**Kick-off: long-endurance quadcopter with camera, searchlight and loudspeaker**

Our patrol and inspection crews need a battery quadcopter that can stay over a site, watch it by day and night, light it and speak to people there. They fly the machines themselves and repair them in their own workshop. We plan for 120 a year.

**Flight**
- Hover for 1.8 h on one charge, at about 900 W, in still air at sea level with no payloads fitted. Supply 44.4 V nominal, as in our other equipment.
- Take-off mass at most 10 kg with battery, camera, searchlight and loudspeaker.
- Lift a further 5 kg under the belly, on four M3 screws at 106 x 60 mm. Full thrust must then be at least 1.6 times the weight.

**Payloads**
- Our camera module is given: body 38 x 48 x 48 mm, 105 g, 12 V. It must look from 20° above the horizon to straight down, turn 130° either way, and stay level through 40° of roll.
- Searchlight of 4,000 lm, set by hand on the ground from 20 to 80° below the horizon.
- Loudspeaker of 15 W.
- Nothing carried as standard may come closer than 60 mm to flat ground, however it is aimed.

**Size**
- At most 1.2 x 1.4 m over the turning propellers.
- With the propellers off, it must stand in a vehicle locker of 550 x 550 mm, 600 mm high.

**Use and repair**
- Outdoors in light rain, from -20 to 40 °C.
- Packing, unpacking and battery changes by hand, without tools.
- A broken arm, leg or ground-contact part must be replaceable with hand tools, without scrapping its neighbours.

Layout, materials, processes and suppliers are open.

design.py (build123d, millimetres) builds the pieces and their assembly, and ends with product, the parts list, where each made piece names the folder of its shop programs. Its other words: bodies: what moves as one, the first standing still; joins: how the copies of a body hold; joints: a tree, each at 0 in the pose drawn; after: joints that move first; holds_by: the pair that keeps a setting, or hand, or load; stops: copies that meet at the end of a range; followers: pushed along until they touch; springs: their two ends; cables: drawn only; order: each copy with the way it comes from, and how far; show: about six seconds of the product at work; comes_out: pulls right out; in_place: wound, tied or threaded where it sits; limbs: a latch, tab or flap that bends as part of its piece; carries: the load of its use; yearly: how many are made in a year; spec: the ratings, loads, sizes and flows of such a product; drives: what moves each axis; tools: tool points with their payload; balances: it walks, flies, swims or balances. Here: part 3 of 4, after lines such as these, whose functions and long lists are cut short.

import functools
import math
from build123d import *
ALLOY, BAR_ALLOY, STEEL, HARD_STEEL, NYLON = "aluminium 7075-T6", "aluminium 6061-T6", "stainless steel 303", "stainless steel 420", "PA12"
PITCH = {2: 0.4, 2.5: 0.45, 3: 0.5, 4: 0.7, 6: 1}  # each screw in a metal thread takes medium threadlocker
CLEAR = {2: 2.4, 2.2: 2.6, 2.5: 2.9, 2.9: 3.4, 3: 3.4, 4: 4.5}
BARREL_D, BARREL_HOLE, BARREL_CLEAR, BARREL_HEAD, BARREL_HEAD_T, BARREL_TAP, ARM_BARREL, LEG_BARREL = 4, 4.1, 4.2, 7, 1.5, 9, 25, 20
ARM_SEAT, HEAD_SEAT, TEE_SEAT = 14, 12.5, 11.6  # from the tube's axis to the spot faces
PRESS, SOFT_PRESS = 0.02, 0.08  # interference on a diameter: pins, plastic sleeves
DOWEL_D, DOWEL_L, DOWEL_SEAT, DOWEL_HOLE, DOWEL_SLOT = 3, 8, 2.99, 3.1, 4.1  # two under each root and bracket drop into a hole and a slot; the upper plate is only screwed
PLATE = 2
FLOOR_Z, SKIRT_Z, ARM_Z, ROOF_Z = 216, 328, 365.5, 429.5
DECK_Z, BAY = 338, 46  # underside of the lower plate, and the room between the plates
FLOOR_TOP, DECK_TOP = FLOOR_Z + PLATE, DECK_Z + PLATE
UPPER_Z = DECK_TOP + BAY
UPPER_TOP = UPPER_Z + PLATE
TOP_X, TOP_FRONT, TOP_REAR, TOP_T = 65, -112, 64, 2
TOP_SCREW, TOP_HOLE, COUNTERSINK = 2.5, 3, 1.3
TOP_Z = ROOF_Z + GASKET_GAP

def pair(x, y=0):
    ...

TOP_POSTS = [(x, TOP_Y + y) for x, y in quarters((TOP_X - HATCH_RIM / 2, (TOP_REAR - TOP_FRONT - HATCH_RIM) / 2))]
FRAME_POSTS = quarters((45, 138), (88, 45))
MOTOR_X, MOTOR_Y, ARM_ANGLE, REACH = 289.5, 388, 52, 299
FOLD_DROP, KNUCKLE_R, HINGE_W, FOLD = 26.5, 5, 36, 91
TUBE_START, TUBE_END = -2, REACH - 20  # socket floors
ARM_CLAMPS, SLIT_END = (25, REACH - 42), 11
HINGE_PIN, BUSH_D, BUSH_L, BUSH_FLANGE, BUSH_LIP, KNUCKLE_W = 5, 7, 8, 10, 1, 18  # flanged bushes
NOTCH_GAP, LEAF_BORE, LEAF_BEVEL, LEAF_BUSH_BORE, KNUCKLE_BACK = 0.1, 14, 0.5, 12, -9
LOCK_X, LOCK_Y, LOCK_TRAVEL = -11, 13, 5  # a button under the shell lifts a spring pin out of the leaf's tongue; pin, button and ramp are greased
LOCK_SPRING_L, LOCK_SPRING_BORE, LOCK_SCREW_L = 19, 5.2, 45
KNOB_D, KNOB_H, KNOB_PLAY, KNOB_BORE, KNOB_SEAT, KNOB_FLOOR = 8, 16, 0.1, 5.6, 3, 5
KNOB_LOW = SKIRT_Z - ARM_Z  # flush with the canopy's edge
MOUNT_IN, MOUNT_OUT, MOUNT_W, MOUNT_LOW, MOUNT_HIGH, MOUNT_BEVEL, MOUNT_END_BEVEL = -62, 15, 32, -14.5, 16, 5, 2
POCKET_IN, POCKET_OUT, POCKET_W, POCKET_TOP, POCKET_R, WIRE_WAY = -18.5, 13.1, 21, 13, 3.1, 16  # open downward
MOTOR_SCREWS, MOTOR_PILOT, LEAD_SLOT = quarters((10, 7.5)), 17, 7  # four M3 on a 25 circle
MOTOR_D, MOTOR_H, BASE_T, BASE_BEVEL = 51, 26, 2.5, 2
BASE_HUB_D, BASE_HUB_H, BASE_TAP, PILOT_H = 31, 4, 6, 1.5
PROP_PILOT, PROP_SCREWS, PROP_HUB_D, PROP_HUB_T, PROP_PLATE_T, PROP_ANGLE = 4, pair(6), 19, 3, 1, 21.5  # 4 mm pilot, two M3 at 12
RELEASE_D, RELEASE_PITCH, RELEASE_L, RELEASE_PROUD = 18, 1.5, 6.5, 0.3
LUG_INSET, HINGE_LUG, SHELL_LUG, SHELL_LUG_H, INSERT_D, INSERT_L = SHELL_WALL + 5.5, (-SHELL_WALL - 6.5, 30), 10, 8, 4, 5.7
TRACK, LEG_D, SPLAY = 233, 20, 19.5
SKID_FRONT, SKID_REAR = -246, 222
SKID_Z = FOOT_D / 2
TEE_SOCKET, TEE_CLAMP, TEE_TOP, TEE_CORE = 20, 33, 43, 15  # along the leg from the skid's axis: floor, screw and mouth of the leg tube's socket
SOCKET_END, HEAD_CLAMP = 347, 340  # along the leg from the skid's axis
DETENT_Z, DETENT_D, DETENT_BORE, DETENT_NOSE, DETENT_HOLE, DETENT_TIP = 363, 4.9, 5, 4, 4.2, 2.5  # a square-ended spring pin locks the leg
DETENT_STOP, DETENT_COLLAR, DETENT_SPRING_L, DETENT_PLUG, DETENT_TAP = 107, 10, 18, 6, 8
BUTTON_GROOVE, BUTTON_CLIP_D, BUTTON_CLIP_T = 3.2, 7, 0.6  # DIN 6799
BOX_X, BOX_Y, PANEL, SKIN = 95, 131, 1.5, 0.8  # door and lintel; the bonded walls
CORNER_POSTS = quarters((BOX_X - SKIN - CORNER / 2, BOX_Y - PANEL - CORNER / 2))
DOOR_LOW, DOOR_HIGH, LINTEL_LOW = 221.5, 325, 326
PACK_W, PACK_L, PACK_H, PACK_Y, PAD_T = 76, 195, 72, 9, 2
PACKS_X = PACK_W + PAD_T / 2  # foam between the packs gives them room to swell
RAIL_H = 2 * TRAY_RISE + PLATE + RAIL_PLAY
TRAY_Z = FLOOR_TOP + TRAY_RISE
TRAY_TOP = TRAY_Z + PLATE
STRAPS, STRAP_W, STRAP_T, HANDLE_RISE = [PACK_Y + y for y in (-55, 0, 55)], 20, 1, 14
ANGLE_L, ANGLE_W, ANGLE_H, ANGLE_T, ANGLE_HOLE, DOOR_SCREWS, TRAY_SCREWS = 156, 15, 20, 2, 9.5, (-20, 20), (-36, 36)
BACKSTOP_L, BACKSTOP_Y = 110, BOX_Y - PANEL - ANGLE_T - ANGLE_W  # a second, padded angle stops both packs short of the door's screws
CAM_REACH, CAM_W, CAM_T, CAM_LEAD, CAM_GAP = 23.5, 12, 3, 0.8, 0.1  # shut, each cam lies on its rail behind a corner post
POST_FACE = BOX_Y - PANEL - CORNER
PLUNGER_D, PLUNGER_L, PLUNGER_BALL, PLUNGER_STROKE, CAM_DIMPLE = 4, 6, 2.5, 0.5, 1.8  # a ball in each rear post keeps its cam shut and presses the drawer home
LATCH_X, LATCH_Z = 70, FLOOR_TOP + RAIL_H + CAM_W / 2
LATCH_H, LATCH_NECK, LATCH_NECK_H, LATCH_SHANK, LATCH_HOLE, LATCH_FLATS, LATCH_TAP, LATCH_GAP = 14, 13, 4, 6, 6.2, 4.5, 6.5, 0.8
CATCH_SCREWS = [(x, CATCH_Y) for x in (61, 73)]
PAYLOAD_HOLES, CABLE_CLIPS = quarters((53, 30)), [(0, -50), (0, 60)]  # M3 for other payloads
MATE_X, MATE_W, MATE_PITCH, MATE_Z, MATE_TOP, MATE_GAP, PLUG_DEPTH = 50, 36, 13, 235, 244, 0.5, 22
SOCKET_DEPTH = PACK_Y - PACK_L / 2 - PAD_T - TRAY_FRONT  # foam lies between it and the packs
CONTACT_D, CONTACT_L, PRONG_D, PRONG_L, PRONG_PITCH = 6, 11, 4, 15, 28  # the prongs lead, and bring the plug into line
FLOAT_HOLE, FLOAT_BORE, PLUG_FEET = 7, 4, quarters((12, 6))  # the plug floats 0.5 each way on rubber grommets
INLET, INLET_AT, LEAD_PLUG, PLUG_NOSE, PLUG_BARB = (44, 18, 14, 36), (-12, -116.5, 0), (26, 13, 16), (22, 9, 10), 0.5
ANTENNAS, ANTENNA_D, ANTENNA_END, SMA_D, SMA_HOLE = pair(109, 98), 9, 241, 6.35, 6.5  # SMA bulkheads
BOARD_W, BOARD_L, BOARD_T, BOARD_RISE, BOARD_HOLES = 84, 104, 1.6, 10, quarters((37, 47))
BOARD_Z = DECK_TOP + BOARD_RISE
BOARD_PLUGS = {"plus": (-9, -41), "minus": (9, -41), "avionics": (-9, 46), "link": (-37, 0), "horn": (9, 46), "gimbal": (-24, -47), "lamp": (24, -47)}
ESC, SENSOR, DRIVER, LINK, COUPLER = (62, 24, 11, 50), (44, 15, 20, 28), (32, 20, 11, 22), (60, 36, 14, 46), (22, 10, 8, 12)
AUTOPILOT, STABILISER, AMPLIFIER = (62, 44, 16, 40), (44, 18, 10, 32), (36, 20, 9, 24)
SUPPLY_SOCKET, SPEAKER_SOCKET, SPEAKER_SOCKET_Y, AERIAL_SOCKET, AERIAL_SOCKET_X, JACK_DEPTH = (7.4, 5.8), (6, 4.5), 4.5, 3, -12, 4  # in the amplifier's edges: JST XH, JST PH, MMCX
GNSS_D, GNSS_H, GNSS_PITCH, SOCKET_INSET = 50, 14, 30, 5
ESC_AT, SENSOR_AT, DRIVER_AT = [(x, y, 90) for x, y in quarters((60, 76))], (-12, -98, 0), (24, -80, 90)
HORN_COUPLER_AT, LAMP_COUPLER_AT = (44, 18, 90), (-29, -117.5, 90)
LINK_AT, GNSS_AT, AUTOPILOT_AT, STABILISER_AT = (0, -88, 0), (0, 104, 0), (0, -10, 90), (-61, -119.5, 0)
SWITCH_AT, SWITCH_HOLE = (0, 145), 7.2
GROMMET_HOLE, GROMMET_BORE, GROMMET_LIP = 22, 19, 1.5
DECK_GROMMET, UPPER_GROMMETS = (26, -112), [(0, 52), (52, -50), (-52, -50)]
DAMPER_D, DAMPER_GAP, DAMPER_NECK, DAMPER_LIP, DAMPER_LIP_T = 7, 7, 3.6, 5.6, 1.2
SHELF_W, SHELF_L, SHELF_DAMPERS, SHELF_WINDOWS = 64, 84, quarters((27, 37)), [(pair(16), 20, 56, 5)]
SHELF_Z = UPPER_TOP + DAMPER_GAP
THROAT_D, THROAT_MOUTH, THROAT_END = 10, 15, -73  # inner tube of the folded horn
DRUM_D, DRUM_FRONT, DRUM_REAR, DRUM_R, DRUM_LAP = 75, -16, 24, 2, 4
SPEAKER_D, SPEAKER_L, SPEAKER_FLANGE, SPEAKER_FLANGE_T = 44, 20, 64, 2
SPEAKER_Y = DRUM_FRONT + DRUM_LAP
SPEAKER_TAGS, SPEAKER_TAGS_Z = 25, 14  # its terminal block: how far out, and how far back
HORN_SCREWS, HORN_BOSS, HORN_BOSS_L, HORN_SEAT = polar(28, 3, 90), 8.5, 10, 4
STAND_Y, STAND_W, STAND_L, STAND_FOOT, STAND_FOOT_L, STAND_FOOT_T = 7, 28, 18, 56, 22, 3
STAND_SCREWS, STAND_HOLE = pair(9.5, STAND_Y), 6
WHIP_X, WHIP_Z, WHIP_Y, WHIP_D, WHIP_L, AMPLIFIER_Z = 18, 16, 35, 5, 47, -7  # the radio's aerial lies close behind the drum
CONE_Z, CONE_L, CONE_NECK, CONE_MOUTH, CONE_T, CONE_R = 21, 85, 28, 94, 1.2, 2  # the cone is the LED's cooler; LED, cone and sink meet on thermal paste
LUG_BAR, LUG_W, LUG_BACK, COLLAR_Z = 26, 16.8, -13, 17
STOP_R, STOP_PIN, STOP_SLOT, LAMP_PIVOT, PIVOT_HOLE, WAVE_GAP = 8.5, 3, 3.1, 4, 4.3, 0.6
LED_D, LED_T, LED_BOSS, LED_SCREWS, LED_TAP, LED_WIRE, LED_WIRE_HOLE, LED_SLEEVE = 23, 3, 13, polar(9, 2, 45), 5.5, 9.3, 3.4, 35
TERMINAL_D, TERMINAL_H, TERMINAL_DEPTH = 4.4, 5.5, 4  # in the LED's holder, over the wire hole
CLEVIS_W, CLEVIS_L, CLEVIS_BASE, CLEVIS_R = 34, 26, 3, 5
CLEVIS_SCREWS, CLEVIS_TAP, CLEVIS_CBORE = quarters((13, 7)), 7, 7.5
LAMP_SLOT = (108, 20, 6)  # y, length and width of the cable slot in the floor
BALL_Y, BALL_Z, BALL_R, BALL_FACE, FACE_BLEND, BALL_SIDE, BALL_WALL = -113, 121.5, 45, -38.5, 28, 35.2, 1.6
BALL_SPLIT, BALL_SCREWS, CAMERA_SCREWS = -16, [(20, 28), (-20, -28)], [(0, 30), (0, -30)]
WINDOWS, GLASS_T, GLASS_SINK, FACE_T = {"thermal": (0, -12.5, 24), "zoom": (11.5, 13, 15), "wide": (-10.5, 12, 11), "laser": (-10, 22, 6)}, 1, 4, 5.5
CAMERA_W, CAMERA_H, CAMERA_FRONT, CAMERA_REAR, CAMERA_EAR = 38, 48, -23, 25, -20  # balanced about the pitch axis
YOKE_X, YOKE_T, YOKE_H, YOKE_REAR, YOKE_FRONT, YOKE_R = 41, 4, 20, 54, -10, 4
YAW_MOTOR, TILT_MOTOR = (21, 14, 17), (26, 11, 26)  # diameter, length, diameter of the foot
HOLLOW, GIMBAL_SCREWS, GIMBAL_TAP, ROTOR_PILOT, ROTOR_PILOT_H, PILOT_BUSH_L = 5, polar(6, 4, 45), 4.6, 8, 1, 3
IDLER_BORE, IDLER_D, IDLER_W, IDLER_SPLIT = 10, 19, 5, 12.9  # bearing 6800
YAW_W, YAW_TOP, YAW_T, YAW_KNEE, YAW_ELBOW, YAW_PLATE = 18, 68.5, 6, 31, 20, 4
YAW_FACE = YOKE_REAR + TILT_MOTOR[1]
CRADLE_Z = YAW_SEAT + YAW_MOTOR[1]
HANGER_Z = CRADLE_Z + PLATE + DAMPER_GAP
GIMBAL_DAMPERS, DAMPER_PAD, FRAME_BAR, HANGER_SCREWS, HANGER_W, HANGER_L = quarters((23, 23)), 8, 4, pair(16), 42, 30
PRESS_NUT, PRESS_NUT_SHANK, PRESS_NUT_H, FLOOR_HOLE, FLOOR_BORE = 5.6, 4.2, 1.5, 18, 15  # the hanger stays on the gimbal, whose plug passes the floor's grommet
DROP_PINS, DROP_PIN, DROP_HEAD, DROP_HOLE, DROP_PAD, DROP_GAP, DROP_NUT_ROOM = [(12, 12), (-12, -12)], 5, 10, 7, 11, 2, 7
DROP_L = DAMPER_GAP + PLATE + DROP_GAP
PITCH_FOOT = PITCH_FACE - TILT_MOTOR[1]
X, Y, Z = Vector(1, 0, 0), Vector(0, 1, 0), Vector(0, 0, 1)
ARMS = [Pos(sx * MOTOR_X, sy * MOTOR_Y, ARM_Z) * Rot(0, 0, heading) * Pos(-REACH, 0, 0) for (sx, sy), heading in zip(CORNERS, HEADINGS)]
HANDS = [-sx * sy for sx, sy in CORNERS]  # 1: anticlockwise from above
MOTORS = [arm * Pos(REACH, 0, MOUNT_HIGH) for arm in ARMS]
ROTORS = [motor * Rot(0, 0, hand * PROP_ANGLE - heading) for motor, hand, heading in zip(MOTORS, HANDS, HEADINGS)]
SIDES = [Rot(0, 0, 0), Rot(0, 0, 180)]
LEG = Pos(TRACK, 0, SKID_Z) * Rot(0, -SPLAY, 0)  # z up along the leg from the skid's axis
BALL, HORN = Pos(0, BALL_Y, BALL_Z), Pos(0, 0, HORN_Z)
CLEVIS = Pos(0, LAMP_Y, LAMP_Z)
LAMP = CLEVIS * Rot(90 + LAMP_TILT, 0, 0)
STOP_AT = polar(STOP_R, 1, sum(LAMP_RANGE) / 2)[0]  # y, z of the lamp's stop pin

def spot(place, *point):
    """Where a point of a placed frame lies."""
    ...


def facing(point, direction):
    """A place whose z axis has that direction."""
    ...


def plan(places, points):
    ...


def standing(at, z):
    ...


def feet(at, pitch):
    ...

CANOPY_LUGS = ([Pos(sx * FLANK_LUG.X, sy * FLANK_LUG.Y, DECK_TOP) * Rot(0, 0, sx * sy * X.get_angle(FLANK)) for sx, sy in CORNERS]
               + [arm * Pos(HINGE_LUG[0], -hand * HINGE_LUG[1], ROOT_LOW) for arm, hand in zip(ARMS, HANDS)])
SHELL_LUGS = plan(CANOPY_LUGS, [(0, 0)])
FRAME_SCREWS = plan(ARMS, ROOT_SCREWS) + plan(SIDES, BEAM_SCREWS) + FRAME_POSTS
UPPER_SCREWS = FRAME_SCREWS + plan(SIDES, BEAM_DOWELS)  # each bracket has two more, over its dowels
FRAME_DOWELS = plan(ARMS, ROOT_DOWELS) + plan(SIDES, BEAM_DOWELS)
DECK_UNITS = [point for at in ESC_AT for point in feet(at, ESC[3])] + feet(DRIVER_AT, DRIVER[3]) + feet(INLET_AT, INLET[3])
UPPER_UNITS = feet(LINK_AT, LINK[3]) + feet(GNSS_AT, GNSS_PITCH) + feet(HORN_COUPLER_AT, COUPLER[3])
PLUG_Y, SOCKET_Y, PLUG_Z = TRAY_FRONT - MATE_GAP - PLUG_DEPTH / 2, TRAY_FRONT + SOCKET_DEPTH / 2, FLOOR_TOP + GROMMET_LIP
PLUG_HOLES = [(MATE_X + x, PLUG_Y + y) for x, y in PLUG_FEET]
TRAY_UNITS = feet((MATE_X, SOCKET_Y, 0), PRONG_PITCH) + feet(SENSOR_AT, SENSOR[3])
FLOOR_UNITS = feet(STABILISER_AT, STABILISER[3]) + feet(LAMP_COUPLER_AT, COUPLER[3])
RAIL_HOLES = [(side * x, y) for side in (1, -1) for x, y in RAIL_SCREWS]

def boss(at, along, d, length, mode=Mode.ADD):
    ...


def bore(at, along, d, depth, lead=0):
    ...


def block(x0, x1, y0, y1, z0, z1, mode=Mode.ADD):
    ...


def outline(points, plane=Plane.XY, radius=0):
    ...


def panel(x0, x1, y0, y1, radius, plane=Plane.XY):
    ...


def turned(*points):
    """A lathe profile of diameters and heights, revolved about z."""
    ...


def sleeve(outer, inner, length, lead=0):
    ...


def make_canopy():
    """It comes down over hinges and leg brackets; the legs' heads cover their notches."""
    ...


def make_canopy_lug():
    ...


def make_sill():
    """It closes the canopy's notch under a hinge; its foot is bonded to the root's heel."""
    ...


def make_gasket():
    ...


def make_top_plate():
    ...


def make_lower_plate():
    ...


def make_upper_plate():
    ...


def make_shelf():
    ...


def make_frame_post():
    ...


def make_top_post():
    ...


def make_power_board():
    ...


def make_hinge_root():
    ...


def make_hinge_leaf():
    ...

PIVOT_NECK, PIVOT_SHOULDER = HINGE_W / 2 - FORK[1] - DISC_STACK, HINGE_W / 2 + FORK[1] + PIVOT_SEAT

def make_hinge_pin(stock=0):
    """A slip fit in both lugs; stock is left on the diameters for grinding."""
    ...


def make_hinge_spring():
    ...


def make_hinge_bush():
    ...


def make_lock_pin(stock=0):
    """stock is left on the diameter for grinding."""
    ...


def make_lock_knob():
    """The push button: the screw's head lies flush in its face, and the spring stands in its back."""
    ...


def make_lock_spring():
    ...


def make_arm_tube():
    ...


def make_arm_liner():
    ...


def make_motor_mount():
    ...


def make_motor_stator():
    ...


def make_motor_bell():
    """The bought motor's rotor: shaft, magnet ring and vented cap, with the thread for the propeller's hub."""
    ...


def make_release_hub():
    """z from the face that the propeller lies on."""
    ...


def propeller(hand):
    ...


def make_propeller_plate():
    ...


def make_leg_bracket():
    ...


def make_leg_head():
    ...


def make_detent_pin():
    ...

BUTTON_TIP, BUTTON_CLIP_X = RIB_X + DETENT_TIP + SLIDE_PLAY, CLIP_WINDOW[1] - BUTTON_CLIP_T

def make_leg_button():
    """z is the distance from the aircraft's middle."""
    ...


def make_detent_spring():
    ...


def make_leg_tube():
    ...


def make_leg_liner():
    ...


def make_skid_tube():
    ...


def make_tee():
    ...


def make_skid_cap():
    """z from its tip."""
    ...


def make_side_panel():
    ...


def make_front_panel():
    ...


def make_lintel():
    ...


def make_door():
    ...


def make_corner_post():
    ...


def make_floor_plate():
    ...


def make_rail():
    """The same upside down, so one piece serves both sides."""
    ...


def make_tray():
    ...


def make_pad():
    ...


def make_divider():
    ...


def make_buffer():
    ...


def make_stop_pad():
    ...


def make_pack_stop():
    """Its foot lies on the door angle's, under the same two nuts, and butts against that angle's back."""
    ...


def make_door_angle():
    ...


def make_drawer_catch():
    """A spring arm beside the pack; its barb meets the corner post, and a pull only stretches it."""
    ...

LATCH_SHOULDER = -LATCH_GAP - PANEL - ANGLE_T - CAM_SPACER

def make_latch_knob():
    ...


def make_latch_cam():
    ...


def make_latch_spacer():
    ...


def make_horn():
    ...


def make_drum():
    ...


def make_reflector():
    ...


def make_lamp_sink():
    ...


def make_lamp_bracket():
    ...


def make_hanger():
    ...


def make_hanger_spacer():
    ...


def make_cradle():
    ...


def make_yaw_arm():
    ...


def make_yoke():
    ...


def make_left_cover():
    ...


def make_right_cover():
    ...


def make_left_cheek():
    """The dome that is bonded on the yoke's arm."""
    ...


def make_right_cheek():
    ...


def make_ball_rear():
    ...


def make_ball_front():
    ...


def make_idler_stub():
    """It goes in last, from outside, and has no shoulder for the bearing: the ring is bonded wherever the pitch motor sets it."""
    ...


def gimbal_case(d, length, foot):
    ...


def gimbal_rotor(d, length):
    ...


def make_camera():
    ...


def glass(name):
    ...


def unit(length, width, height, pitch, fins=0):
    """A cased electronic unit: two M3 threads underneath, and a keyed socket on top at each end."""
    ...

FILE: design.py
def make_amplifier():
    """Its sockets lie in its edges, where the drum has room for the plugs."""
    length, width, height, pitch = AMPLIFIER
    with BuildPart() as part:
        extrude(panel(-length / 2, length / 2, -width / 2, width / 2, 2), height)
        with Locations((0, -width / 2, height / 2)):
            Box(SUPPLY_SOCKET[0], 2 * JACK_DEPTH, SUPPLY_SOCKET[1], mode=Mode.SUBTRACT)
        with Locations((length / 2, SPEAKER_SOCKET_Y, height / 2)):
            Box(2 * JACK_DEPTH, *SPEAKER_SOCKET, mode=Mode.SUBTRACT)
        bore((AERIAL_SOCKET_X, width / 2, height / 2), -Y, AERIAL_SOCKET, JACK_DEPTH)
        for x, y in pair(pitch / 2):
            bore((x, y, 0), Z, 3, 5)
    return part.part


def make_gnss():
    with BuildPart() as part:
        boss((0, 0, 0), Z, GNSS_D, GNSS_H)
        fillet(part.edges().sort_by(Axis.Z)[-1], 5)
        for x, y in pair(GNSS_PITCH / 2):
            bore((x, y, 0), Z, 3, 5)
    return part.part


def make_pack():
    with BuildPart() as part:
        Box(PACK_W, PACK_L, PACK_H, align=(Align.CENTER, Align.CENTER, Align.MIN))
        fillet(part.edges().filter_by(Axis.Y), 3)
    return part.part


def make_strap():
    top = PLATE + PAD_T + PACK_H
    with BuildPart() as part:
        with BuildSketch(Plane.XZ):
            with Locations((0, top / 2)):
                RectangleRounded(2 * (PACKS_X + STRAP_T), top + 2 * STRAP_T, STRAP_T)
                Rectangle(2 * PACKS_X, top, mode=Mode.SUBTRACT)
        extrude(amount=STRAP_W / 2, both=True)
    return part.part


def make_handle():
    """Webbing from the front strap to the rear one, over the drawer's centre of mass."""
    half = [(STRAPS[-1] - PACK_Y + STRAP_W / 2, 0), (STRAPS[-1] - PACK_Y - STRAP_W / 2, 0), (STRAP_W, HANDLE_RISE)]
    under = half + [(-y, z) for y, z in reversed(half)]
    with BuildPart() as part:
        extrude(outline(under + [(y, z + STRAP_T) for y, z in reversed(under)], Plane.YZ), STRAP_W / 2, both=True)
    return part.part


def make_battery_plug():
    face, z = PLUG_DEPTH / 2, MATE_Z - PLUG_Z
    with BuildPart() as part:
        extrude(panel(-MATE_W / 2, MATE_W / 2, -face, face, 2), MATE_TOP - PLUG_Z)
        for d, length, pitch, taper in ((CONTACT_D, CONTACT_L, MATE_PITCH, 0.8), (PRONG_D, PRONG_L, PRONG_PITCH, 3)):
            for x, y in pair(pitch / 2, face):
                boss((x, y, z), Y, d, length - taper)
                with Locations(facing((x, y + length - taper, z), Y)):
                    Cone(d / 2, d / 2 - 0.4 * taper, taper, align=(Align.CENTER, Align.CENTER, Align.MIN))
        for x, y in PLUG_FEET:
            bore((x, y, 0), Z, 3, 5)
    return part.part


def make_battery_socket():
    face, z = -SOCKET_DEPTH / 2, MATE_Z - TRAY_TOP
    with BuildPart() as part:
        extrude(panel(-MATE_W / 2, MATE_W / 2, face, -face, 1), MATE_TOP - TRAY_TOP)
        for d, length, pitch in ((CONTACT_D, CONTACT_L, MATE_PITCH), (PRONG_D, PRONG_L, PRONG_PITCH)):
            for x, y in pair(pitch / 2, face):
                bore((x, y, z), Y, d + 0.05, length, 0.6)
        for x, y in pair(PRONG_PITCH / 2):
            bore((x, y, 0), Z, 3, 5)
    return part.part


def plug_nose(play):
    """The keyed nose of the lead's plug, with a latch at each end."""
    (length, width, height), key = PLUG_NOSE, 2
    x, y = length / 2 + play, width / 2 + play
    with BuildPart() as part:
        extrude(outline([(-x, -y), (x, -y), (x, y - key), (x - key, y), (-x, y)]), height + play)
        barb = [(x, height / 2), (x + PLUG_BARB, height / 2), (x, height - key)]
        extrude(outline(barb + [(-a, z) for a, z in reversed(barb)], Plane.XZ), key + play, both=True)
    return part.part


def make_deck_inlet():
    length, width, height, pitch = INLET
    with BuildPart() as part:
        extrude(panel(-length / 2, length / 2, -width / 2, width / 2, 2), height)
        add(plug_nose(0.1), mode=Mode.SUBTRACT)
        for x, y in pair(pitch / 2):
            bore((x, y, 0), Z, 3, 5)
    return part.part


def make_lead_plug():
    length, width, grip = LEAD_PLUG
    with BuildPart() as part:
        extrude(panel(-length / 2, length / 2, -width / 2, width / 2, 2), grip + PLATE, dir=-Z)
        add(plug_nose(0))
    return part.part


FLOAT_L, SHOULDER_THREAD = PLATE + 2 * GROMMET_LIP, 4


def shoulder_screw(shoulder, length, head):
    tip = -length - SHOULDER_THREAD
    with BuildPart() as part:
        turned((0, tip), (3, tip), (3, -length), (shoulder, -length), (shoulder, 0), (head, 0), (head, 0.8), (shoulder, 1.6), (0, 1.6))
        with BuildSketch(Plane.XY.offset(1.6)):
            RegularPolygon(1, 6, major_radius=False)
        extrude(amount=-1.5, mode=Mode.SUBTRACT)
    return part.part

def make_plunger():
    with BuildPart() as part:
        boss((0, 0, 0), Z, PLUNGER_D, PLUNGER_L)
        bore((0, 0, 0), Z, PLUNGER_BALL + 0.05, PLUNGER_BALL + 0.2)
        block(-PLUNGER_D, PLUNGER_D, -0.3, 0.3, PLUNGER_L - 0.8, PLUNGER_L, Mode.SUBTRACT)
    return part.part


def make_plunger_ball():
    with BuildPart() as part:
        Sphere(PLUNGER_BALL / 2)
    return part.part


def make_insert():
    with BuildPart() as part:
        turned((3, -INSERT_L), (INSERT_D, -INSERT_L), (INSERT_D, 0), (3, 0))
    return part.part


def make_press_nut():
    with BuildPart() as part:
        turned((3, -PRESS_NUT_H), (PRESS_NUT_SHANK + PRESS, -PRESS_NUT_H), (PRESS_NUT_SHANK + PRESS, 0), (PRESS_NUT, 0), (PRESS_NUT, PRESS_NUT_H), (3, PRESS_NUT_H))
    return part.part


def make_antenna():
    with BuildPart() as part:
        turned((0, ANTENNA_END - DECK_Z), (ANTENNA_D, ANTENNA_END - DECK_Z), (ANTENNA_D, 0), (SMA_D, 0), (SMA_D, 7), (0, 7))
        fillet(part.edges().sort_by(Axis.Z)[0], 2)
    return part.part


def make_whip():
    reach = WHIP_Y - DRUM_REAR
    with BuildPart() as part:
        turned((0, -reach - WHIP_D / 2), (WHIP_D - 1, -reach - WHIP_D / 2), (WHIP_D - 1, -4), (ANTENNA_D, -4), (ANTENNA_D, 0), (SMA_D, 0), (SMA_D, 5), (0, 5))
        boss((0, WHIP_D / 2, -reach), -Y, WHIP_D, WHIP_L + WHIP_D / 2)
    return part.part


def make_speaker():
    with BuildPart() as part:
        turned((0, 2), (THROAT_D, 2), (THROAT_D, 0), (SPEAKER_FLANGE, 0), (SPEAKER_FLANGE, SPEAKER_FLANGE_T), (SPEAKER_D, SPEAKER_FLANGE_T), (SPEAKER_D, SPEAKER_L), (0, SPEAKER_L))
        with Locations((SPEAKER_TAGS, -AMPLIFIER_Z - SPEAKER_SOCKET_Y, SPEAKER_TAGS_Z)):
            Box(SPEAKER_TAGS, *SPEAKER_SOCKET, align=(Align.MAX, Align.CENTER, Align.CENTER))
        for x, z in HORN_SCREWS:
            bore((x, -z, 0), Z, CLEAR[2.9], SPEAKER_FLANGE_T)
    return part.part


def make_led():
    with BuildPart() as part:
        with Locations((0, 0, LED_T)):
            Sphere(6, arc_size1=0, align=(Align.CENTER, Align.CENTER, Align.MIN))
        boss((0, 0, 0), Z, LED_D, LED_T)
        boss((0, LED_WIRE, LED_T), Z, TERMINAL_D, TERMINAL_H - LED_T)
        bore((0, LED_WIRE, 0), Z, LED_WIRE_HOLE, TERMINAL_DEPTH)  # the leads enter from behind
        for x, y in LED_SCREWS:
            bore((x, y, 0), Z, CLEAR[2.5], LED_T)
    return part.part


def make_damper():
    top = DAMPER_GAP + PLATE
    with BuildPart() as part:
        with Locations((0, 0, DAMPER_GAP / 2)):
            Sphere(DAMPER_D / 2)
        boss((0, 0, -PLATE), Z, DAMPER_NECK, top + PLATE)
        for z in (-PLATE - DAMPER_LIP_T, 0, DAMPER_GAP - DAMPER_LIP_T, top):
            boss((0, 0, z), Z, DAMPER_LIP, DAMPER_LIP_T)
        bore((0, 0, -2 * PLATE), Z, 1.6, 2 * top)
    return part.part


def rubber_grommet(hole, inner, wall):
    lip = hole + 4
    with BuildPart() as part:
        turned((inner, -GROMMET_LIP), (lip, -GROMMET_LIP), (lip, 0), (hole, 0), (hole, wall), (lip, wall), (lip, wall + GROMMET_LIP), (inner, wall + GROMMET_LIP))
    return part.part


def make_slot_grommet():
    _, length, width = LAMP_SLOT
    with BuildPart() as part:
        for z, height, more in ((-0.8, 0.8, 3), (0, PLATE, 0), (PLATE, 0.8, 3)):
            with BuildSketch(Plane.XY.offset(z)):
                SlotOverall(length + more, width + more, rotation=90)
                SlotOverall(length - 2, width - 2, rotation=90, mode=Mode.SUBTRACT)
            extrude(amount=height)
    return part.part


def make_cable_clip():
    with BuildPart() as part:
        block(-7, 7, -4, 4, 0, 1)
        block(-2.5, 2.5, -4, 4, 0, 2.9)
        block(-1.5, 1.5, -4, 4, 0, 2.2, Mode.SUBTRACT)
    return part.part


def make_plate_bush():
    with BuildPart() as part:
        turned((HOLLOW - 1, -0.6), (HOLLOW + 2, -0.6), (HOLLOW + 2, 0), (HOLLOW + SOFT_PRESS, 0), (HOLLOW + SOFT_PRESS, PLATE), (HOLLOW - 1, PLATE))
    return part.part


def make_switch():
    with BuildPart() as part:
        turned((0, -14), (9.5, -14), (9.5, -PLATE), (7, -PLATE), (7, 3), (4, 3), (4, 8), (0, 8))
    return part.part


# ---------------------------------------------------------------- standard parts
def cap_screw(d, length):
    head = {2: 3.8, 2.5: 4.5, 3: 5.5, 4: 7}[d]
    with BuildPart() as part:
        turned((0, -length), (d, -length), (d, 0), (head, 0), (head, 0.9 * d), (head - 0.2 * d, d), (0, d))
        with BuildSketch(Plane.XY.offset(d)):
            RegularPolygon(0.4 * d, 6, major_radius=False)
        extrude(amount=-0.55 * d, mode=Mode.SUBTRACT)
    return part.part


def button_screw(length):
    with BuildPart() as part:
        turned((0, -length), (3, -length), (3, 0), (5.7, 0), (5.7, 0.25), (5.2, 0.66), (4, 1.25), (2.5, 1.65), (0, 1.65))
        with BuildSketch(Plane.XY.offset(1.65)):
            RegularPolygon(1, 6, major_radius=False)
        extrude(amount=-1, mode=Mode.SUBTRACT)
    return part.part


def flush_screw(length):
    head = 2.24 * TOP_SCREW
    with BuildPart() as part:
        turned((0, -length), (TOP_SCREW, -length), (TOP_SCREW, (TOP_SCREW - head) / 2), (head, 0), (0, 0))
        with BuildSketch():
            RegularPolygon(0.75, 6, major_radius=False)
        extrude(amount=-1, mode=Mode.SUBTRACT)
    return part.part


def sleeve_nut(length):
    """Its barrel points to -z, and is tapped from the tip."""
    with BuildPart() as part:
        turned((0, -length), (BARREL_D - 0.4, -length), (BARREL_D, 0.2 - length), (BARREL_D, 0), (BARREL_HEAD, 0), (BARREL_HEAD, BARREL_HEAD_T / 2), (BARREL_D + 1, BARREL_HEAD_T), (0, BARREL_HEAD_T))
        bore((0, 0, -length), Z, 3, BARREL_TAP)
        with BuildSketch(Plane.XY.offset(BARREL_HEAD_T)):
            RegularPolygon(1.25, 6, major_radius=False)
        extrude(amount=-2, mode=Mode.SUBTRACT)
    return part.part


def set_screw(d, length):
    with BuildPart() as part:
        turned((0, -length), (0.8 * d, -length), (d, 0.1 * d - length), (d, 0), (0, 0))
        with BuildSketch():
            RegularPolygon(d / 4, 6, major_radius=False)
        extrude(amount=-0.4 * length, mode=Mode.SUBTRACT)
    return part.part


def tapping_screw(d, length):
    with BuildPart() as part:
        turned((0, -length), (0.2 * d, -length), (d, 0.8 * d - length), (d, 0), (1.9 * d, 0), (1.9 * d, 0.48 * d), (1.25 * d, 0.83 * d), (0, 0.83 * d))
    return part.part


def nut(d, flats, height):
    with BuildPart() as part:
        with BuildSketch():
            RegularPolygon(flats / 2, 6, major_radius=False)
            Circle(d / 2, mode=Mode.SUBTRACT)
        extrude(amount=height)
    return part.part


def dowel(d, length):
    with BuildPart() as part:
        boss((0, 0, 0), Z, d, length)
        chamfer(part.edges().filter_by(GeomType.CIRCLE), d / 10)
    return part.part


def e_clip(outer, groove, thickness):
    with BuildPart() as part:
        add(sleeve(outer, groove, thickness))
        block(0, outer, -0.41 * groove, 0.41 * groove, 0, thickness, Mode.SUBTRACT)
    return part.part


def up(points, z):
    """Places of screws whose heads look up."""
    return [Pos(x, y, z) for x, y in points]


def down(points, z):
    return [Pos(x, y, z) * Rot(180, 0, 0) for x, y in points]


ALONG_X, ALONG_Y, TO_FRONT = Rot(0, 90, 0), Rot(-90, 0, 0), Rot(90, 0, 0)  # turn z to +x, +y and -y
YAW = BALL * Pos(0, 0, CRADLE_Z) * Rot(180, 0, 0)
ROLL = BALL * Pos(0, YAW_FACE, 0) * TO_FRONT
PITCH_MOTOR = BALL * Pos(PITCH_FOOT, 0, 0) * ALONG_X
IDLER = BALL * Pos(-BALL_SIDE, 0, 0) * ALONG_X
LATCHES = [Plane((side * LATCH_X, BOX_Y + LATCH_GAP, LATCH_Z), x_dir=Z * side, z_dir=Y).location for side in (1, -1)]  # y along the cam
ANGLE = Pos(0, BOX_Y - PANEL, TRAY_TOP) * Rot(0, 0, 180)
BACKSTOP = Pos(0, BACKSTOP_Y, TRAY_TOP + ANGLE_T)
SKIDS = [Pos(side * TRACK, 0, SKID_Z) * Rot(0, -side * SPLAY, 0) for side in (1, -1)]
# Each clamp: a place on the tube's axis whose z points to the screw's head, and the distance of the spot faces
HINGE_GRIPS, MOUNT_GRIPS = ([(arm * Pos(x, 0, 0) * ALONG_Y, ARM_SEAT) for arm in ARMS] for x in ARM_CLAMPS)
LEG_GRIPS = [(side * LEG * Pos(0, 0, z) * Rot(0, -90, 0), seat) for side in SIDES for z, seat in ((HEAD_CLAMP, HEAD_SEAT), (0, TEE_SEAT), (TEE_CLAMP, TEE_SEAT))]
DETENTS = [side * Pos(DETENT_STOP, 0, DETENT_Z) * ALONG_X for side in SIDES]
LOCKS = [arm * Pos(LOCK_X, LOCK_Y, 0) for arm in ARMS]
PIVOTS = [arm * Pos(0, -HINGE_W / 2, -FOLD_DROP) * ALONG_Y for arm in ARMS]
BUTTONS = [side * Pos(0, 0, DETENT_Z) * ALONG_X for side in SIDES]
PLUNGERS = [Pos(x, POST_FACE, LATCH_Z) * ALONG_Y for x, _ in CORNER_POSTS[2:]]
BALL_SEAT = math.sqrt(PLUNGER_BALL ** 2 - CAM_DIMPLE ** 2) / 2 - CAM_GAP  # the ball's centre, behind the post's face
AMPLIFIER_PLACE = HORN * Pos(0, DRUM_REAR - PLATE, AMPLIFIER_Z) * TO_FRONT
WHIP = HORN * Pos(WHIP_X, DRUM_REAR, WHIP_Z) * TO_FRONT

if __name__ == "__main__":
    button6, button8, button10, button12 = (button_screw(length) for length in (6, 8, 10, 12))
    m2x6, m2x8 = (cap_screw(2, length) for length in (6, 8))
    tapping, lock_nut, sma_nut = tapping_screw(2.9, 9.5), nut(3, 5.5, 4), nut(SMA_D, 8, 2)
    root, leaf, bush, hinge_pin, hinge_spring, mount = make_hinge_root(), make_hinge_leaf(), make_hinge_bush(), make_hinge_pin(), make_hinge_spring(), make_motor_mount()
    lock_pin, lock_spring, lock_knob, lock_rod = make_lock_pin(), make_lock_spring(), make_lock_knob(), cap_screw(3, LOCK_SCREW_L)
    arm_tube, arm_liner, arm_nut, leg_nut, motor_screw = make_arm_tube(), make_arm_liner(), sleeve_nut(ARM_BARREL), sleeve_nut(LEG_BARREL), cap_screw(3, 8)
    stator, bell, hub, left_prop, right_prop = make_motor_stator(), make_motor_bell(), make_release_hub(), propeller(1), propeller(-1)
    bracket, head, detent, detent_spring, detent_plug = make_leg_bracket(), make_leg_head(), make_detent_pin(), make_detent_spring(), set_screw(6, DETENT_PLUG)
    leg_tube, leg_liner, tee, skid_tube, skid_cap = make_leg_tube(), make_leg_liner(), make_tee(), make_skid_tube(), make_skid_cap()
    leg_button, button_clip, frame_dowel = make_leg_button(), e_clip(BUTTON_CLIP_D, BUTTON_GROOVE, BUTTON_CLIP_T), dowel(DOWEL_D, DOWEL_L)
    frame_post, top_post, corner_post, side_panel, rail = make_frame_post(), make_top_post(), make_corner_post(), make_side_panel(), make_rail()
    esc, standoff, grommet, damper, antenna = unit(*ESC, 5), nut(3, 5.5, BOARD_RISE), rubber_grommet(GROMMET_HOLE, GROMMET_BORE, PLATE), make_damper(), make_antenna()
    pack, strap, wave_washer, press_nut = make_pack(), make_strap(), sleeve(9, 4.3, 0.5), make_press_nut()
    plug_grommet, plug_screw, plunger, plunger_ball, coupler = rubber_grommet(FLOAT_HOLE, FLOAT_BORE, PLATE), shoulder_screw(FLOAT_BORE, FLOAT_L, FLOAT_HOLE + 2), make_plunger(), make_plunger_ball(), unit(*COUPLER)
    tilt_case, tilt_rotor, pilot_bush = gimbal_case(*TILT_MOTOR), gimbal_rotor(*TILT_MOTOR[:2]), sleeve(ROTOR_PILOT + SOFT_PRESS, HOLLOW, PILOT_BUSH_L)
    top_screw, board_screw, horn_screw, led_screw = flush_screw(8), button_screw(6), tapping_screw(2.9, 13), cap_screw(2.5, 8)
    leaf_bush = sleeve(LEAF_BORE + SOFT_PRESS, LEAF_BUSH_BORE, KNUCKLE_R + TUBE_START)
    latch_knob, latch_spacer, latch_cam, latch_spring, latch_washer = make_latch_knob(), make_latch_spacer(), make_latch_cam(), sleeve(12, 6.4, LATCH_GAP), sleeve(7, 3.2, 0.5)
    plate_bush, cable_clip, canopy_lug, sill, insert = make_plate_bush(), make_cable_clip(), make_canopy_lug(), make_sill(), make_insert()
    prop_plate, drop_pin, thin_nut = make_propeller_plate(), shoulder_screw(DROP_PIN, DROP_L, DROP_HEAD), nut(3, 5.5, 1.5)
    ball_screw, camera_screw = tapping_screw(2.2, 9.5), tapping_screw(2.2, 6.5)
    assembly = Compound(children=[
        Pos(0, 0, DECK_Z) * make_lower_plate(),  # Lower plate-1
        Pos(0, 0, UPPER_Z) * make_upper_plate(),  # Upper plate-1
        *[place * frame_post for place in up(FRAME_POSTS, DECK_TOP)],  # Frame post
        *[place * button8 for place in down(FRAME_SCREWS, DECK_Z)],  # Lower screw
        *[place * button8 for place in up(UPPER_SCREWS, UPPER_TOP)],  # Upper screw
        *[place * frame_dowel for place in up(FRAME_DOWELS, DECK_Z)],  # Frame dowel
        Location() * make_canopy(),  # Canopy-1
        *[place * canopy_lug for place in CANOPY_LUGS],  # Canopy lug
        *[place * insert for place in down(SHELL_LUGS, DECK_TOP)],  # Canopy insert
        *[place * button8 for place in down(SHELL_LUGS, DECK_Z)],  # Canopy screw
        *[arm * sill for arm in ARMS],  # Sill
        Pos(0, 0, ROOF_Z) * make_gasket(),  # Gasket-1
        Pos(0, 0, TOP_Z) * make_top_plate(),  # Top plate-1
        Pos(0, STAND_Y, TOP_Z) * rubber_grommet(STAND_HOLE, 3.6, TOP_T),  # Horn grommet-1
        *[place * top_post for place in up(TOP_POSTS, UPPER_TOP)],  # Top post
        *[place * button8 for place in down(TOP_POSTS, UPPER_Z)],  # Post screw
        *[place * top_screw for place in up(TOP_POSTS, TOP_Z + TOP_T)],  # Top screw
        *[arm * root for arm in ARMS],  # Hinge root
        *[arm * leaf for arm in ARMS],  # Hinge leaf
        *[arm * Pos(-KNUCKLE_R, 0, 0) * ALONG_X * leaf_bush for arm in ARMS],  # Leaf bush
        *[arm * facing((0, side * KNUCKLE_W / 2, -FOLD_DROP), Y * side) * bush for arm in ARMS for side in (1, -1)],  # Hinge bush
        *[pivot * hinge_pin for pivot in PIVOTS],  # Hinge pin
        *[pivot * Pos(0, 0, PIVOT_NECK) * hinge_spring for pivot in PIVOTS],  # Hinge spring
        *[lock * lock_pin for lock in LOCKS],  # Lock pin
        *[lock * Pos(0, 0, KNOB_LOW + KNOB_FLOOR) * lock_spring for lock in LOCKS],  # Lock spring
        *[lock * Pos(0, 0, KNOB_LOW) * lock_knob for lock in LOCKS],  # Lock knob
        *[lock * Pos(0, 0, KNOB_LOW + KNOB_SEAT) * Rot(180, 0, 0) * lock_rod for lock in LOCKS],  # Lock screw
        *[arm * ALONG_X * arm_tube for arm in ARMS],  # Arm tube
        *[arm * Pos(x, 0, 0) * ALONG_X * arm_liner for arm in ARMS for x in ARM_CLAMPS],  # Arm liner
        *[place * Pos(0, 0, seat) * button10 for place, seat in HINGE_GRIPS],  # Hinge clamp screw
        *[place * Pos(0, 0, seat) * button10 for place, seat in MOUNT_GRIPS],  # Mount clamp screw
        *[place * down([(0, 0)], -seat)[0] * arm_nut for place, seat in HINGE_GRIPS],  # Hinge clamp nut
        *[place * down([(0, 0)], -seat)[0] * arm_nut for place, seat in MOUNT_GRIPS],  # Mount clamp nut
        *[arm * Pos(REACH, 0, 0) * mount for arm in ARMS],  # Motor mount
        *[motor * place * motor_screw for motor in MOTORS for place in down(MOTOR_SCREWS, POCKET_TOP - MOUNT_HIGH)],  # Motor screw
        *[motor * stator for motor, hand in zip(MOTORS, HANDS) if hand > 0],  # Motor stator CCW
        *[motor * stator for motor, hand in zip(MOTORS, HANDS) if hand < 0],  # Motor stator CW
        *[rotor * bell for rotor, hand in zip(ROTORS, HANDS) if hand > 0],  # Motor bell CCW
        *[rotor * bell for rotor, hand in zip(ROTORS, HANDS) if hand < 0],  # Motor bell CW
        *[rotor * Pos(0, 0, MOTOR_H) * hub for rotor, hand in zip(ROTORS, HANDS) if hand > 0],  # Quick-release hub CCW
        *[rotor * Pos(0, 0, MOTOR_H) * hub for rotor, hand in zip(ROTORS, HANDS) if hand < 0],  # Quick-release hub CW
        *[rotor * Pos(0, 0, MOTOR_H) * left_prop for rotor, hand in zip(ROTORS, HANDS) if hand > 0],  # Propeller CCW
        *[rotor * Pos(0, 0, MOTOR_H) * right_prop for rotor, hand in zip(ROTORS, HANDS) if hand < 0],  # Propeller CW
        *[rotor * Pos(0, 0, MOTOR_H + PROP_HUB_T) * prop_plate for rotor in ROTORS],  # Propeller plate
        *[rotor * place * button10 for rotor in ROTORS for place in up(PROP_SCREWS, MOTOR_H + PROP_HUB_T + PROP_PLATE_T)],  # Propeller screw
        *[side * bracket for side in SIDES],  # Leg bracket
        *[place * detent for place in DETENTS],  # Detent pin
        *[place * Pos(0, 0, -DETENT_COLLAR - DETENT_SPRING_L) * detent_spring for place in DETENTS],  # Detent spring
        *[place * Pos(0, 0, -DETENT_COLLAR - DETENT_SPRING_L - DETENT_PLUG) * Rot(180, 0, 0) * detent_plug for place in DETENTS],  # Detent screw
        *[side * head for side in SIDES],  # Leg head
        *[place * leg_button for place in BUTTONS],  # Leg button
        *[place * Pos(0, 0, BUTTON_CLIP_X) * Rot(0, 0, -90) * button_clip for place in BUTTONS],  # Button clip
        *[side * LEG * Rot(0, 0, 90) * leg_tube for side in SIDES],  # Leg tube
        *[side * LEG * Pos(0, 0, HEAD_CLAMP) * Rot(0, 0, 90) * leg_liner for side in SIDES],  # Leg liner
        *[place * Pos(0, 0, seat) * button10 for place, seat in LEG_GRIPS],  # Leg clamp screw
        *[place * down([(0, 0)], -seat)[0] * leg_nut for place, seat in LEG_GRIPS],  # Leg clamp nut
        *[side * LEG * tee for side in SIDES],  # Tee
        *[skid * ALONG_Y * Rot(0, 0, 90) * skid_tube for skid in SKIDS],  # Skid tube
        *[skid * place * skid_cap for skid in SKIDS for place in (Pos(0, SKID_FRONT, 0) * ALONG_Y, Pos(0, SKID_REAR, 0) * TO_FRONT)],  # Skid cap
        *[place * corner_post for place in up(CORNER_POSTS, FLOOR_TOP)],  # Corner post
        *[place * button10 for place in up(CORNER_POSTS, DECK_TOP) + down(CORNER_POSTS, FLOOR_Z)],  # Corner screw
        *[place * plunger for place in PLUNGERS],  # Latch plunger
        *[place * Pos(0, 0, BALL_SEAT) * plunger_ball for place in PLUNGERS],  # Plunger ball
        *[side * Plane((BOX_X - SKIN, 0, FLOOR_TOP), x_dir=Y, z_dir=X).location * side_panel for side in SIDES],  # Side panel
        Pos(0, PANEL - BOX_Y, FLOOR_TOP) * TO_FRONT * make_front_panel(),  # Front panel-1
        Pos(0, BOX_Y, LINTEL_LOW) * TO_FRONT * make_lintel(),  # Lintel-1
        Pos(0, 0, FLOOR_Z) * make_floor_plate(),  # Floor plate-1
        Pos(0, LAMP_SLOT[0], FLOOR_Z) * make_slot_grommet(),  # Slot grommet-1
        *[place * cable_clip for place in up(CABLE_CLIPS, FLOOR_TOP)],  # Cable clip
        Pos(0, BALL_Y, FLOOR_Z) * rubber_grommet(FLOOR_HOLE, FLOOR_BORE, PLATE),  # Floor grommet-1
        *[BALL * down([(0, 0)], z + PLATE)[0] * plate_bush for z in (HANGER_Z, CRADLE_Z)],  # Plate bush
        *[Pos(0, 0, FLOOR_TOP + RAIL_H / 2) * Rot(0, turn, 0) * rail for turn in (0, 180)],  # Rail
        *[place * tapping for place in down(RAIL_HOLES, FLOOR_Z)],  # Rail screw
        Pos(0, 0, TRAY_Z) * make_tray(),  # Tray-1
        Pos(0, PACK_Y - PACK_L / 2, TRAY_TOP) * make_pad(),  # Battery pad-1
        *[place * pack for place in up(pair(PACKS_X - PACK_W / 2, PACK_Y), TRAY_TOP + PAD_T)],  # Battery pack
        Plane((-PAD_T / 2, PACK_Y, TRAY_TOP + PAD_T), x_dir=Y, z_dir=X).location * make_divider(),  # Pack divider-1
        Pos(0, PACK_Y - PACK_L / 2, TRAY_TOP) * TO_FRONT * make_buffer(),  # Pack buffer-1
        *[Pos(0, y, TRAY_Z) * strap for y in STRAPS],  # Battery strap
        Pos(0, PACK_Y, TRAY_TOP + PAD_T + PACK_H + STRAP_T) * make_handle(),  # Carrying handle-1
        Location() * make_drawer_catch(),  # Drawer catch-1
        *[place * tapping for place in down(CATCH_SCREWS, TRAY_Z)],  # Catch screw
        ANGLE * make_door_angle(),  # Door angle-1
        Pos(0, BOX_Y, DOOR_LOW) * TO_FRONT * make_door(),  # Door-1
        *[ANGLE * facing((x, -PANEL, ANGLE_HOLE), -Y) * button10 for x in DOOR_SCREWS],  # Door screw
        *[ANGLE * Pos(x, ANGLE_T, ANGLE_HOLE) * ALONG_Y * lock_nut for x in DOOR_SCREWS],  # Angle nut
        BACKSTOP * make_pack_stop(),  # Pack stop-1
        BACKSTOP * TO_FRONT * make_stop_pad(),  # Stop pad-1
        *[ANGLE * facing((x, ANGLE_HOLE, -PLATE), -Z) * button12 for x in TRAY_SCREWS],  # Angle screw
        *[ANGLE * Pos(x, ANGLE_HOLE, 2 * ANGLE_T) * lock_nut for x in TRAY_SCREWS],  # Angle nut
        *[latch * latch_knob for latch in LATCHES],  # Latch knob
        *[latch * Pos(0, 0, -LATCH_GAP) * latch_spring for latch in LATCHES],  # Latch spring washer
        *[latch * Pos(0, 0, LATCH_SHOULDER) * latch_spacer for latch in LATCHES],  # Latch spacer
        *[latch * Pos(0, 0, LATCH_SHOULDER - CAM_T) * latch_cam for latch in LATCHES],  # Latch cam
        *[latch * Pos(0, 0, LATCH_SHOULDER - CAM_T - 0.5) * latch_washer for latch in LATCHES],  # Latch washer
        *[latch * Pos(0, 0, LATCH_SHOULDER - CAM_T - 0.5) * Rot(180, 0, 0) * button6 for latch in LATCHES],  # Latch screw
        Pos(MATE_X, PLUG_Y, PLUG_Z) * make_battery_plug(),  # Battery plug-1
        *[place * plug_grommet for place in up(PLUG_HOLES, FLOOR_Z)],  # Plug grommet
        *[place * plug_screw for place in down(PLUG_HOLES, FLOOR_Z - GROMMET_LIP)],  # Plug screw
        Pos(MATE_X, SOCKET_Y, TRAY_TOP) * make_battery_socket(),  # Battery socket-1
        standing(SENSOR_AT, TRAY_TOP) * unit(*SENSOR),  # Fuse and current sensor-1
        *[place * button6 for place in down(TRAY_UNITS, TRAY_Z)],  # Tray unit screw
        *[place * coupler for place in (standing(LAMP_COUPLER_AT, FLOOR_TOP), standing(HORN_COUPLER_AT, UPPER_TOP))],  # Lead coupler
        standing(STABILISER_AT, FLOOR_TOP) * unit(*STABILISER),  # Gimbal controller-1
        *[place * button6 for place in down(FLOOR_UNITS, FLOOR_Z)],  # Floor unit screw
        Pos(0, 0, BOARD_Z) * make_power_board(),  # Power board-1
        *[place * standoff for place in up(BOARD_HOLES, DECK_TOP)],  # Board standoff
        *[place * board_screw for place in down(BOARD_HOLES, DECK_Z) + up(BOARD_HOLES, BOARD_Z + BOARD_T)],  # Board screw
        *[standing(at, DECK_TOP) * esc for at in ESC_AT],  # Speed controller
        standing(DRIVER_AT, DECK_TOP) * unit(*DRIVER),  # Lamp driver-1
        standing(INLET_AT, DECK_TOP) * make_deck_inlet(),  # Deck inlet-1
        standing(INLET_AT, DECK_TOP) * make_lead_plug(),  # Lead plug-1
        *[place * button6 for place in down(DECK_UNITS, DECK_Z)],  # Deck unit screw
        *[place * grommet for place in up([DECK_GROMMET], DECK_Z) + up(UPPER_GROMMETS, UPPER_Z)],  # Grommet
        down([SWITCH_AT], DECK_Z)[0] * make_switch(),  # Safety switch-1
        down([SWITCH_AT], DECK_Z)[0] * nut(7, 10, 1.8),  # Switch nut-1
        *[place * antenna for place in up(ANTENNAS, DECK_Z)],  # Antenna
        *[place * sma_nut for place in up(ANTENNAS, DECK_TOP) + [WHIP * Pos(0, 0, PLATE)]],  # Antenna nut
        standing(LINK_AT, UPPER_TOP) * unit(*LINK, 7),  # Data link-1
        standing(GNSS_AT, UPPER_TOP) * make_gnss(),  # Satellite receiver-1

        *[place * button6 for place in down(UPPER_UNITS, UPPER_Z)],  # Upper unit screw
        *[Pos(0, AUTOPILOT_AT[1], 0) * place * damper for place in up(SHELF_DAMPERS, UPPER_TOP)],  # Damper
        Pos(0, AUTOPILOT_AT[1], SHELF_Z) * make_shelf(),  # Autopilot shelf-1
        standing(AUTOPILOT_AT, SHELF_Z + PLATE) * unit(*AUTOPILOT),  # Autopilot-1
        *[place * button6 for place in down(feet(AUTOPILOT_AT, AUTOPILOT[3]), SHELF_Z)],  # Autopilot screw
        HORN * make_horn(),  # Horn-1
        HORN * make_drum(),  # Horn drum-1
        HORN * Pos(0, SPEAKER_Y, 0) * ALONG_Y * make_speaker(),  # Horn driver-1
        *[HORN * Pos(x, SPEAKER_Y + SPEAKER_FLANGE_T + HORN_SEAT, z) * ALONG_Y * horn_screw for x, z in HORN_SCREWS],  # Horn screw
        AMPLIFIER_PLACE * make_amplifier(),  # Horn amplifier-1
        *[AMPLIFIER_PLACE * place * button6 for place in down(pair(AMPLIFIER[3] / 2), -PLATE)],  # Amplifier screw
        WHIP * make_whip(),  # Horn antenna-1
        *[place * horn_screw for place in down(STAND_SCREWS, TOP_Z)],  # Stand screw
        CLEVIS * make_lamp_bracket(),  # Lamp bracket-1
        *[place * button8 for place in up(plan([CLEVIS], CLEVIS_SCREWS), FLOOR_TOP)],  # Bracket screw
        CLEVIS * Pos(CLEVIS_W / 2 - LAMP_PIVOT, 0, 0) * ALONG_X * cap_screw(LAMP_PIVOT, 30),  # Lamp pivot-1
        *[CLEVIS * facing((side * (LUG_W / 2 + 0.05), 0, 0), X * side) * wave_washer for side in (1, -1)],  # Lamp spring washer
        CLEVIS * Pos(-16, *STOP_AT) * ALONG_X * dowel(STOP_PIN, 32),  # Lamp stop-1
        LAMP * make_lamp_sink(),  # Lamp sink-1
        LAMP * Pos(0, LED_WIRE, CONE_Z + CONE_T - LED_SLEEVE) * sleeve(LED_WIRE_HOLE + SOFT_PRESS, 2.8, LED_SLEEVE),  # Lamp sleeve-1
        LAMP * Pos(0, 0, CONE_Z) * make_reflector(),  # Reflector-1
        LAMP * Pos(0, 0, CONE_Z + CONE_T) * make_led(),  # Lamp LED-1
        *[LAMP * place * led_screw for place in up(LED_SCREWS, CONE_Z + CONE_T + LED_T)],  # LED screw
        BALL * Pos(0, 0, HANGER_Z) * make_hanger(),  # Gimbal hanger-1
        BALL * Pos(0, 0, HANGER_Z + PLATE) * make_hanger_spacer(),  # Hanger spacer-1
        *[BALL * place * button10 for place in up(HANGER_SCREWS, FLOOR_TOP - BALL_Z)],  # Hanger screw
        *[BALL * place * press_nut for place in down(HANGER_SCREWS, HANGER_Z)],  # Hanger nut
        *[BALL * place * drop_pin for place in down(DROP_PINS, HANGER_Z - DROP_L)],  # Anti-drop pin
        *[BALL * place * thin_nut for place in up(DROP_PINS, HANGER_Z + PLATE)],  # Anti-drop nut
        *[BALL * place * damper for place in up(GIMBAL_DAMPERS, CRADLE_Z + PLATE)],  # Damper
        BALL * Pos(0, 0, CRADLE_Z) * make_cradle(),  # Gimbal cradle-1
        YAW * gimbal_case(*YAW_MOTOR),  # Yaw stator-1
        YAW * gimbal_rotor(*YAW_MOTOR[:2]),  # Yaw rotor-1
        *[place * tilt_case for place in (ROLL, PITCH_MOTOR)],  # Tilt stator
        *[place * tilt_rotor for place in (ROLL, PITCH_MOTOR)],  # Tilt rotor
        *[motor * place * m2x6 for motor in (YAW, PITCH_MOTOR) for place in down(GIMBAL_SCREWS, -PLATE)],  # Short gimbal screw
        *[ROLL * place * m2x8 for place in down(GIMBAL_SCREWS, -YAW_PLATE)],  # Gimbal screw
        *[motor * place * m2x8 for motor in (ROLL, PITCH_MOTOR) for place in up(GIMBAL_SCREWS, TILT_MOTOR[1] + YOKE_T)],  # Gimbal screw
        *[YAW * place * m2x8 for place in up(GIMBAL_SCREWS, YAW_MOTOR[1] + YAW_PLATE)],  # Gimbal screw
        BALL * make_yaw_arm(),  # Yaw arm-1
        BALL * make_yoke(),  # Yoke-1
        BALL * Pos(0, 0, YAW_TOP - YAW_T) * pilot_bush,  # Yaw bush-1
        BALL * Pos(0, YOKE_REAR - YOKE_T, 0) * ALONG_Y * pilot_bush,  # Roll bush-1
        BALL * make_left_cheek(),  # Left cheek-1
        BALL * make_right_cheek(),  # Right cheek-1
        BALL * make_left_cover(),  # Left cover-1
        BALL * make_right_cover(),  # Right cover-1
        BALL * Pos(-YOKE_X, 0, 0) * ALONG_X * make_idler_stub(),  # Idler stub-1
        IDLER * sleeve(IDLER_D, IDLER_SPLIT + 0.1, IDLER_W),  # Idler bearing outer-1
        IDLER * sleeve(IDLER_SPLIT, IDLER_BORE, IDLER_W),  # Idler bearing inner-1
        BALL * make_ball_rear(),  # Ball rear-1
        BALL * make_ball_front(),  # Ball front-1
        *[BALL * Pos(x, BALL_SPLIT + 3, z) * ALONG_Y * ball_screw for x, z in BALL_SCREWS],  # Ball screw
        BALL * make_camera(),  # Camera-1
        *[BALL * Pos(x, CAMERA_EAR + PANEL, z) * ALONG_Y * camera_screw for x, z in CAMERA_SCREWS],  # Camera screw
        BALL * Pos(WINDOWS["thermal"][0], BALL_FACE + GLASS_SINK, WINDOWS["thermal"][1]) * TO_FRONT * glass("thermal"),  # Thermal window-1
        BALL * Pos(WINDOWS["zoom"][0], BALL_FACE + GLASS_SINK, WINDOWS["zoom"][1]) * TO_FRONT * glass("zoom"),  # Zoom window-1
        BALL * Pos(WINDOWS["wide"][0], BALL_FACE + GLASS_SINK, WINDOWS["wide"][1]) * TO_FRONT * glass("wide"),  # Wide window-1
        BALL * Pos(WINDOWS["laser"][0], BALL_FACE + GLASS_SINK, WINDOWS["laser"][1]) * TO_FRONT * glass("laser"),  # Laser window-1
    ])


# ---------------------------------------------------------------- the product
def copies(name, count, first=1):
    return [f"{name}-{k}" for k in range(first, first + count)]


def share(k, *names, each=1):
    """The copies of these pieces that belong to arm or leg k."""
    return [copy for name in names for copy in copies(name, each, (k - 1) * each + 1)]


def handed(k, *names):
    """The copies of these pieces on arm k, which come in two hands."""
    return [f"{name} {TURNING[HANDS[k - 1]]}-{HANDS[:k].count(HANDS[k - 1])}" for name in names]


def ones(*names):
    return share(1, *names)


def made(name, material, finish, **more):
    return {name: {"folder": name.lower().replace(" ", "_"), "material": material, "finish": finish, **more}}


def standard(size, *names, finish="blackened steel"):
    return {name: {"bought": size, "finish": finish} for name in names}


def bought(name, what, grams, finish="black plastic", **more):
    return {name: {"bought": what, "grams": grams, "finish": finish, **more}}


def threads(points, z0, z1, d=3, pitch=None, male=False):
    return [{"male": male, "d": d, "pitch": pitch or PITCH[d], "from": [x, y, z0], "to": [x, y, z1]} for x, y in points]


def cased(name, what, grams, pitch, finish="black plastic"):
    return bought(name, what, grams, finish, threads=threads(pair(pitch / 2), 0, 5))


def gimbal_motor(name, size, grams):
    what, length = GIMBAL_MOTOR.format(*size), size[1]
    return (bought(f"{name} stator", what, grams[0], BLACK, threads=threads(GIMBAL_SCREWS, 0, GIMBAL_TAP, 2))
            | bought(f"{name} rotor", what, grams[1], BLACK, threads=threads(GIMBAL_SCREWS, length, length - GIMBAL_TAP, 2)))


def lift_drive(hand):
    """Motor, hub and propeller of one hand."""
    turning, sense, thread = TURNING[hand], {1: "anticlockwise", -1: "clockwise"}[hand], {1: "right-hand", -1: "left-hand"}[hand]
    what, release = f"{MOTOR}, {sense}", {"points": [(0, 0)], "d": RELEASE_D, "pitch": RELEASE_PITCH}
    return (bought(f"Motor stator {turning}", what, 108, BLACK, threads=threads(MOTOR_SCREWS, 0, BASE_TAP))
            | bought(f"Motor bell {turning}", what, 62, BLACK, threads=threads(z0=MOTOR_H - RELEASE_PROUD, z1=MOTOR_H - RELEASE_L, **release))
            | bought(f"Quick-release hub {turning}", f"self-tightening quick-release propeller adapter, {thread} thread", 4.4, BLACK, material=ALLOY,
                     threads=threads(z0=-RELEASE_L, z1=0, male=True, **release) + threads(PROP_SCREWS, 0, -RELEASE_L))
            | bought(f"Propeller {turning}", f"carbon propeller 20 x 6.8 inch, {sense}", 31, "#3a3a3c plastic"))


def put(names, direction=Z, travel=40, **more):
    return {"put": [names] if isinstance(names, str) else names, "from": list(direction), "travel": travel, **more}


def group(name, first, *steps):
    return {"group": name, "steps": [{"put": [first]}, *steps]}


def wire(d, colour, *corners, body="frame"):
    """A cable through corners that are rounded to a little over three diameters; a body's name among them holds for those that follow."""
    points = []
    for corner in corners:
        if isinstance(corner, str):
            body = corner
        else:
            points.append((body, Vector(*corner)))
    runs = [(b - a).normalized() for (_, a), (_, b) in zip(points, points[1:])]
    through = [(*points[0], runs[0])]
    for (on, at), before, after in zip(points[1:], runs, runs[1:]):
        reach = 3.2 * d * math.tan(math.radians(before.get_angle(after)) / 2)
        through += [(on, at - before * reach, before), (on, at + after * reach, after)] if reach > 0.05 else [(on, at, after)]
    through.append((*points[-1], runs[-1]))
    return {"d": d, "finish": f"{colour} rubber", "through": [[on, list(at), list(run)] for on, at, run in through]}


def twin(d, *corners, apart=X + Y, body="frame"):
    """A red and a black core side by side."""
    return [wire(d, colour, *(corner if isinstance(corner, str) else Vector(*corner) + apart * (0.55 * d * pole) for corner in corners), body=body) for pole, colour in ((1, "red"), (-1, "black"))]


def over(start, height, *corners):
    """Corners of a cable that rises from start, runs at that height past the corners, and comes down to the last."""
    return [start, *((*tuple(point)[:2], height) for point in (start, *corners)), corners[-1]]


def socket(at, size, z, end, across=0):
    return tuple(spot(standing(at, z), end * (size[0] / 2 - SOCKET_INSET), across, size[2] - 1))


def on_board(name, height=7):
    return (*BOARD_PLUGS[name], BOARD_Z + BOARD_T + height)


def on_autopilot(end, x):
    return socket(AUTOPILOT_AT, AUTOPILOT, SHELF_Z + PLATE, end, -x)
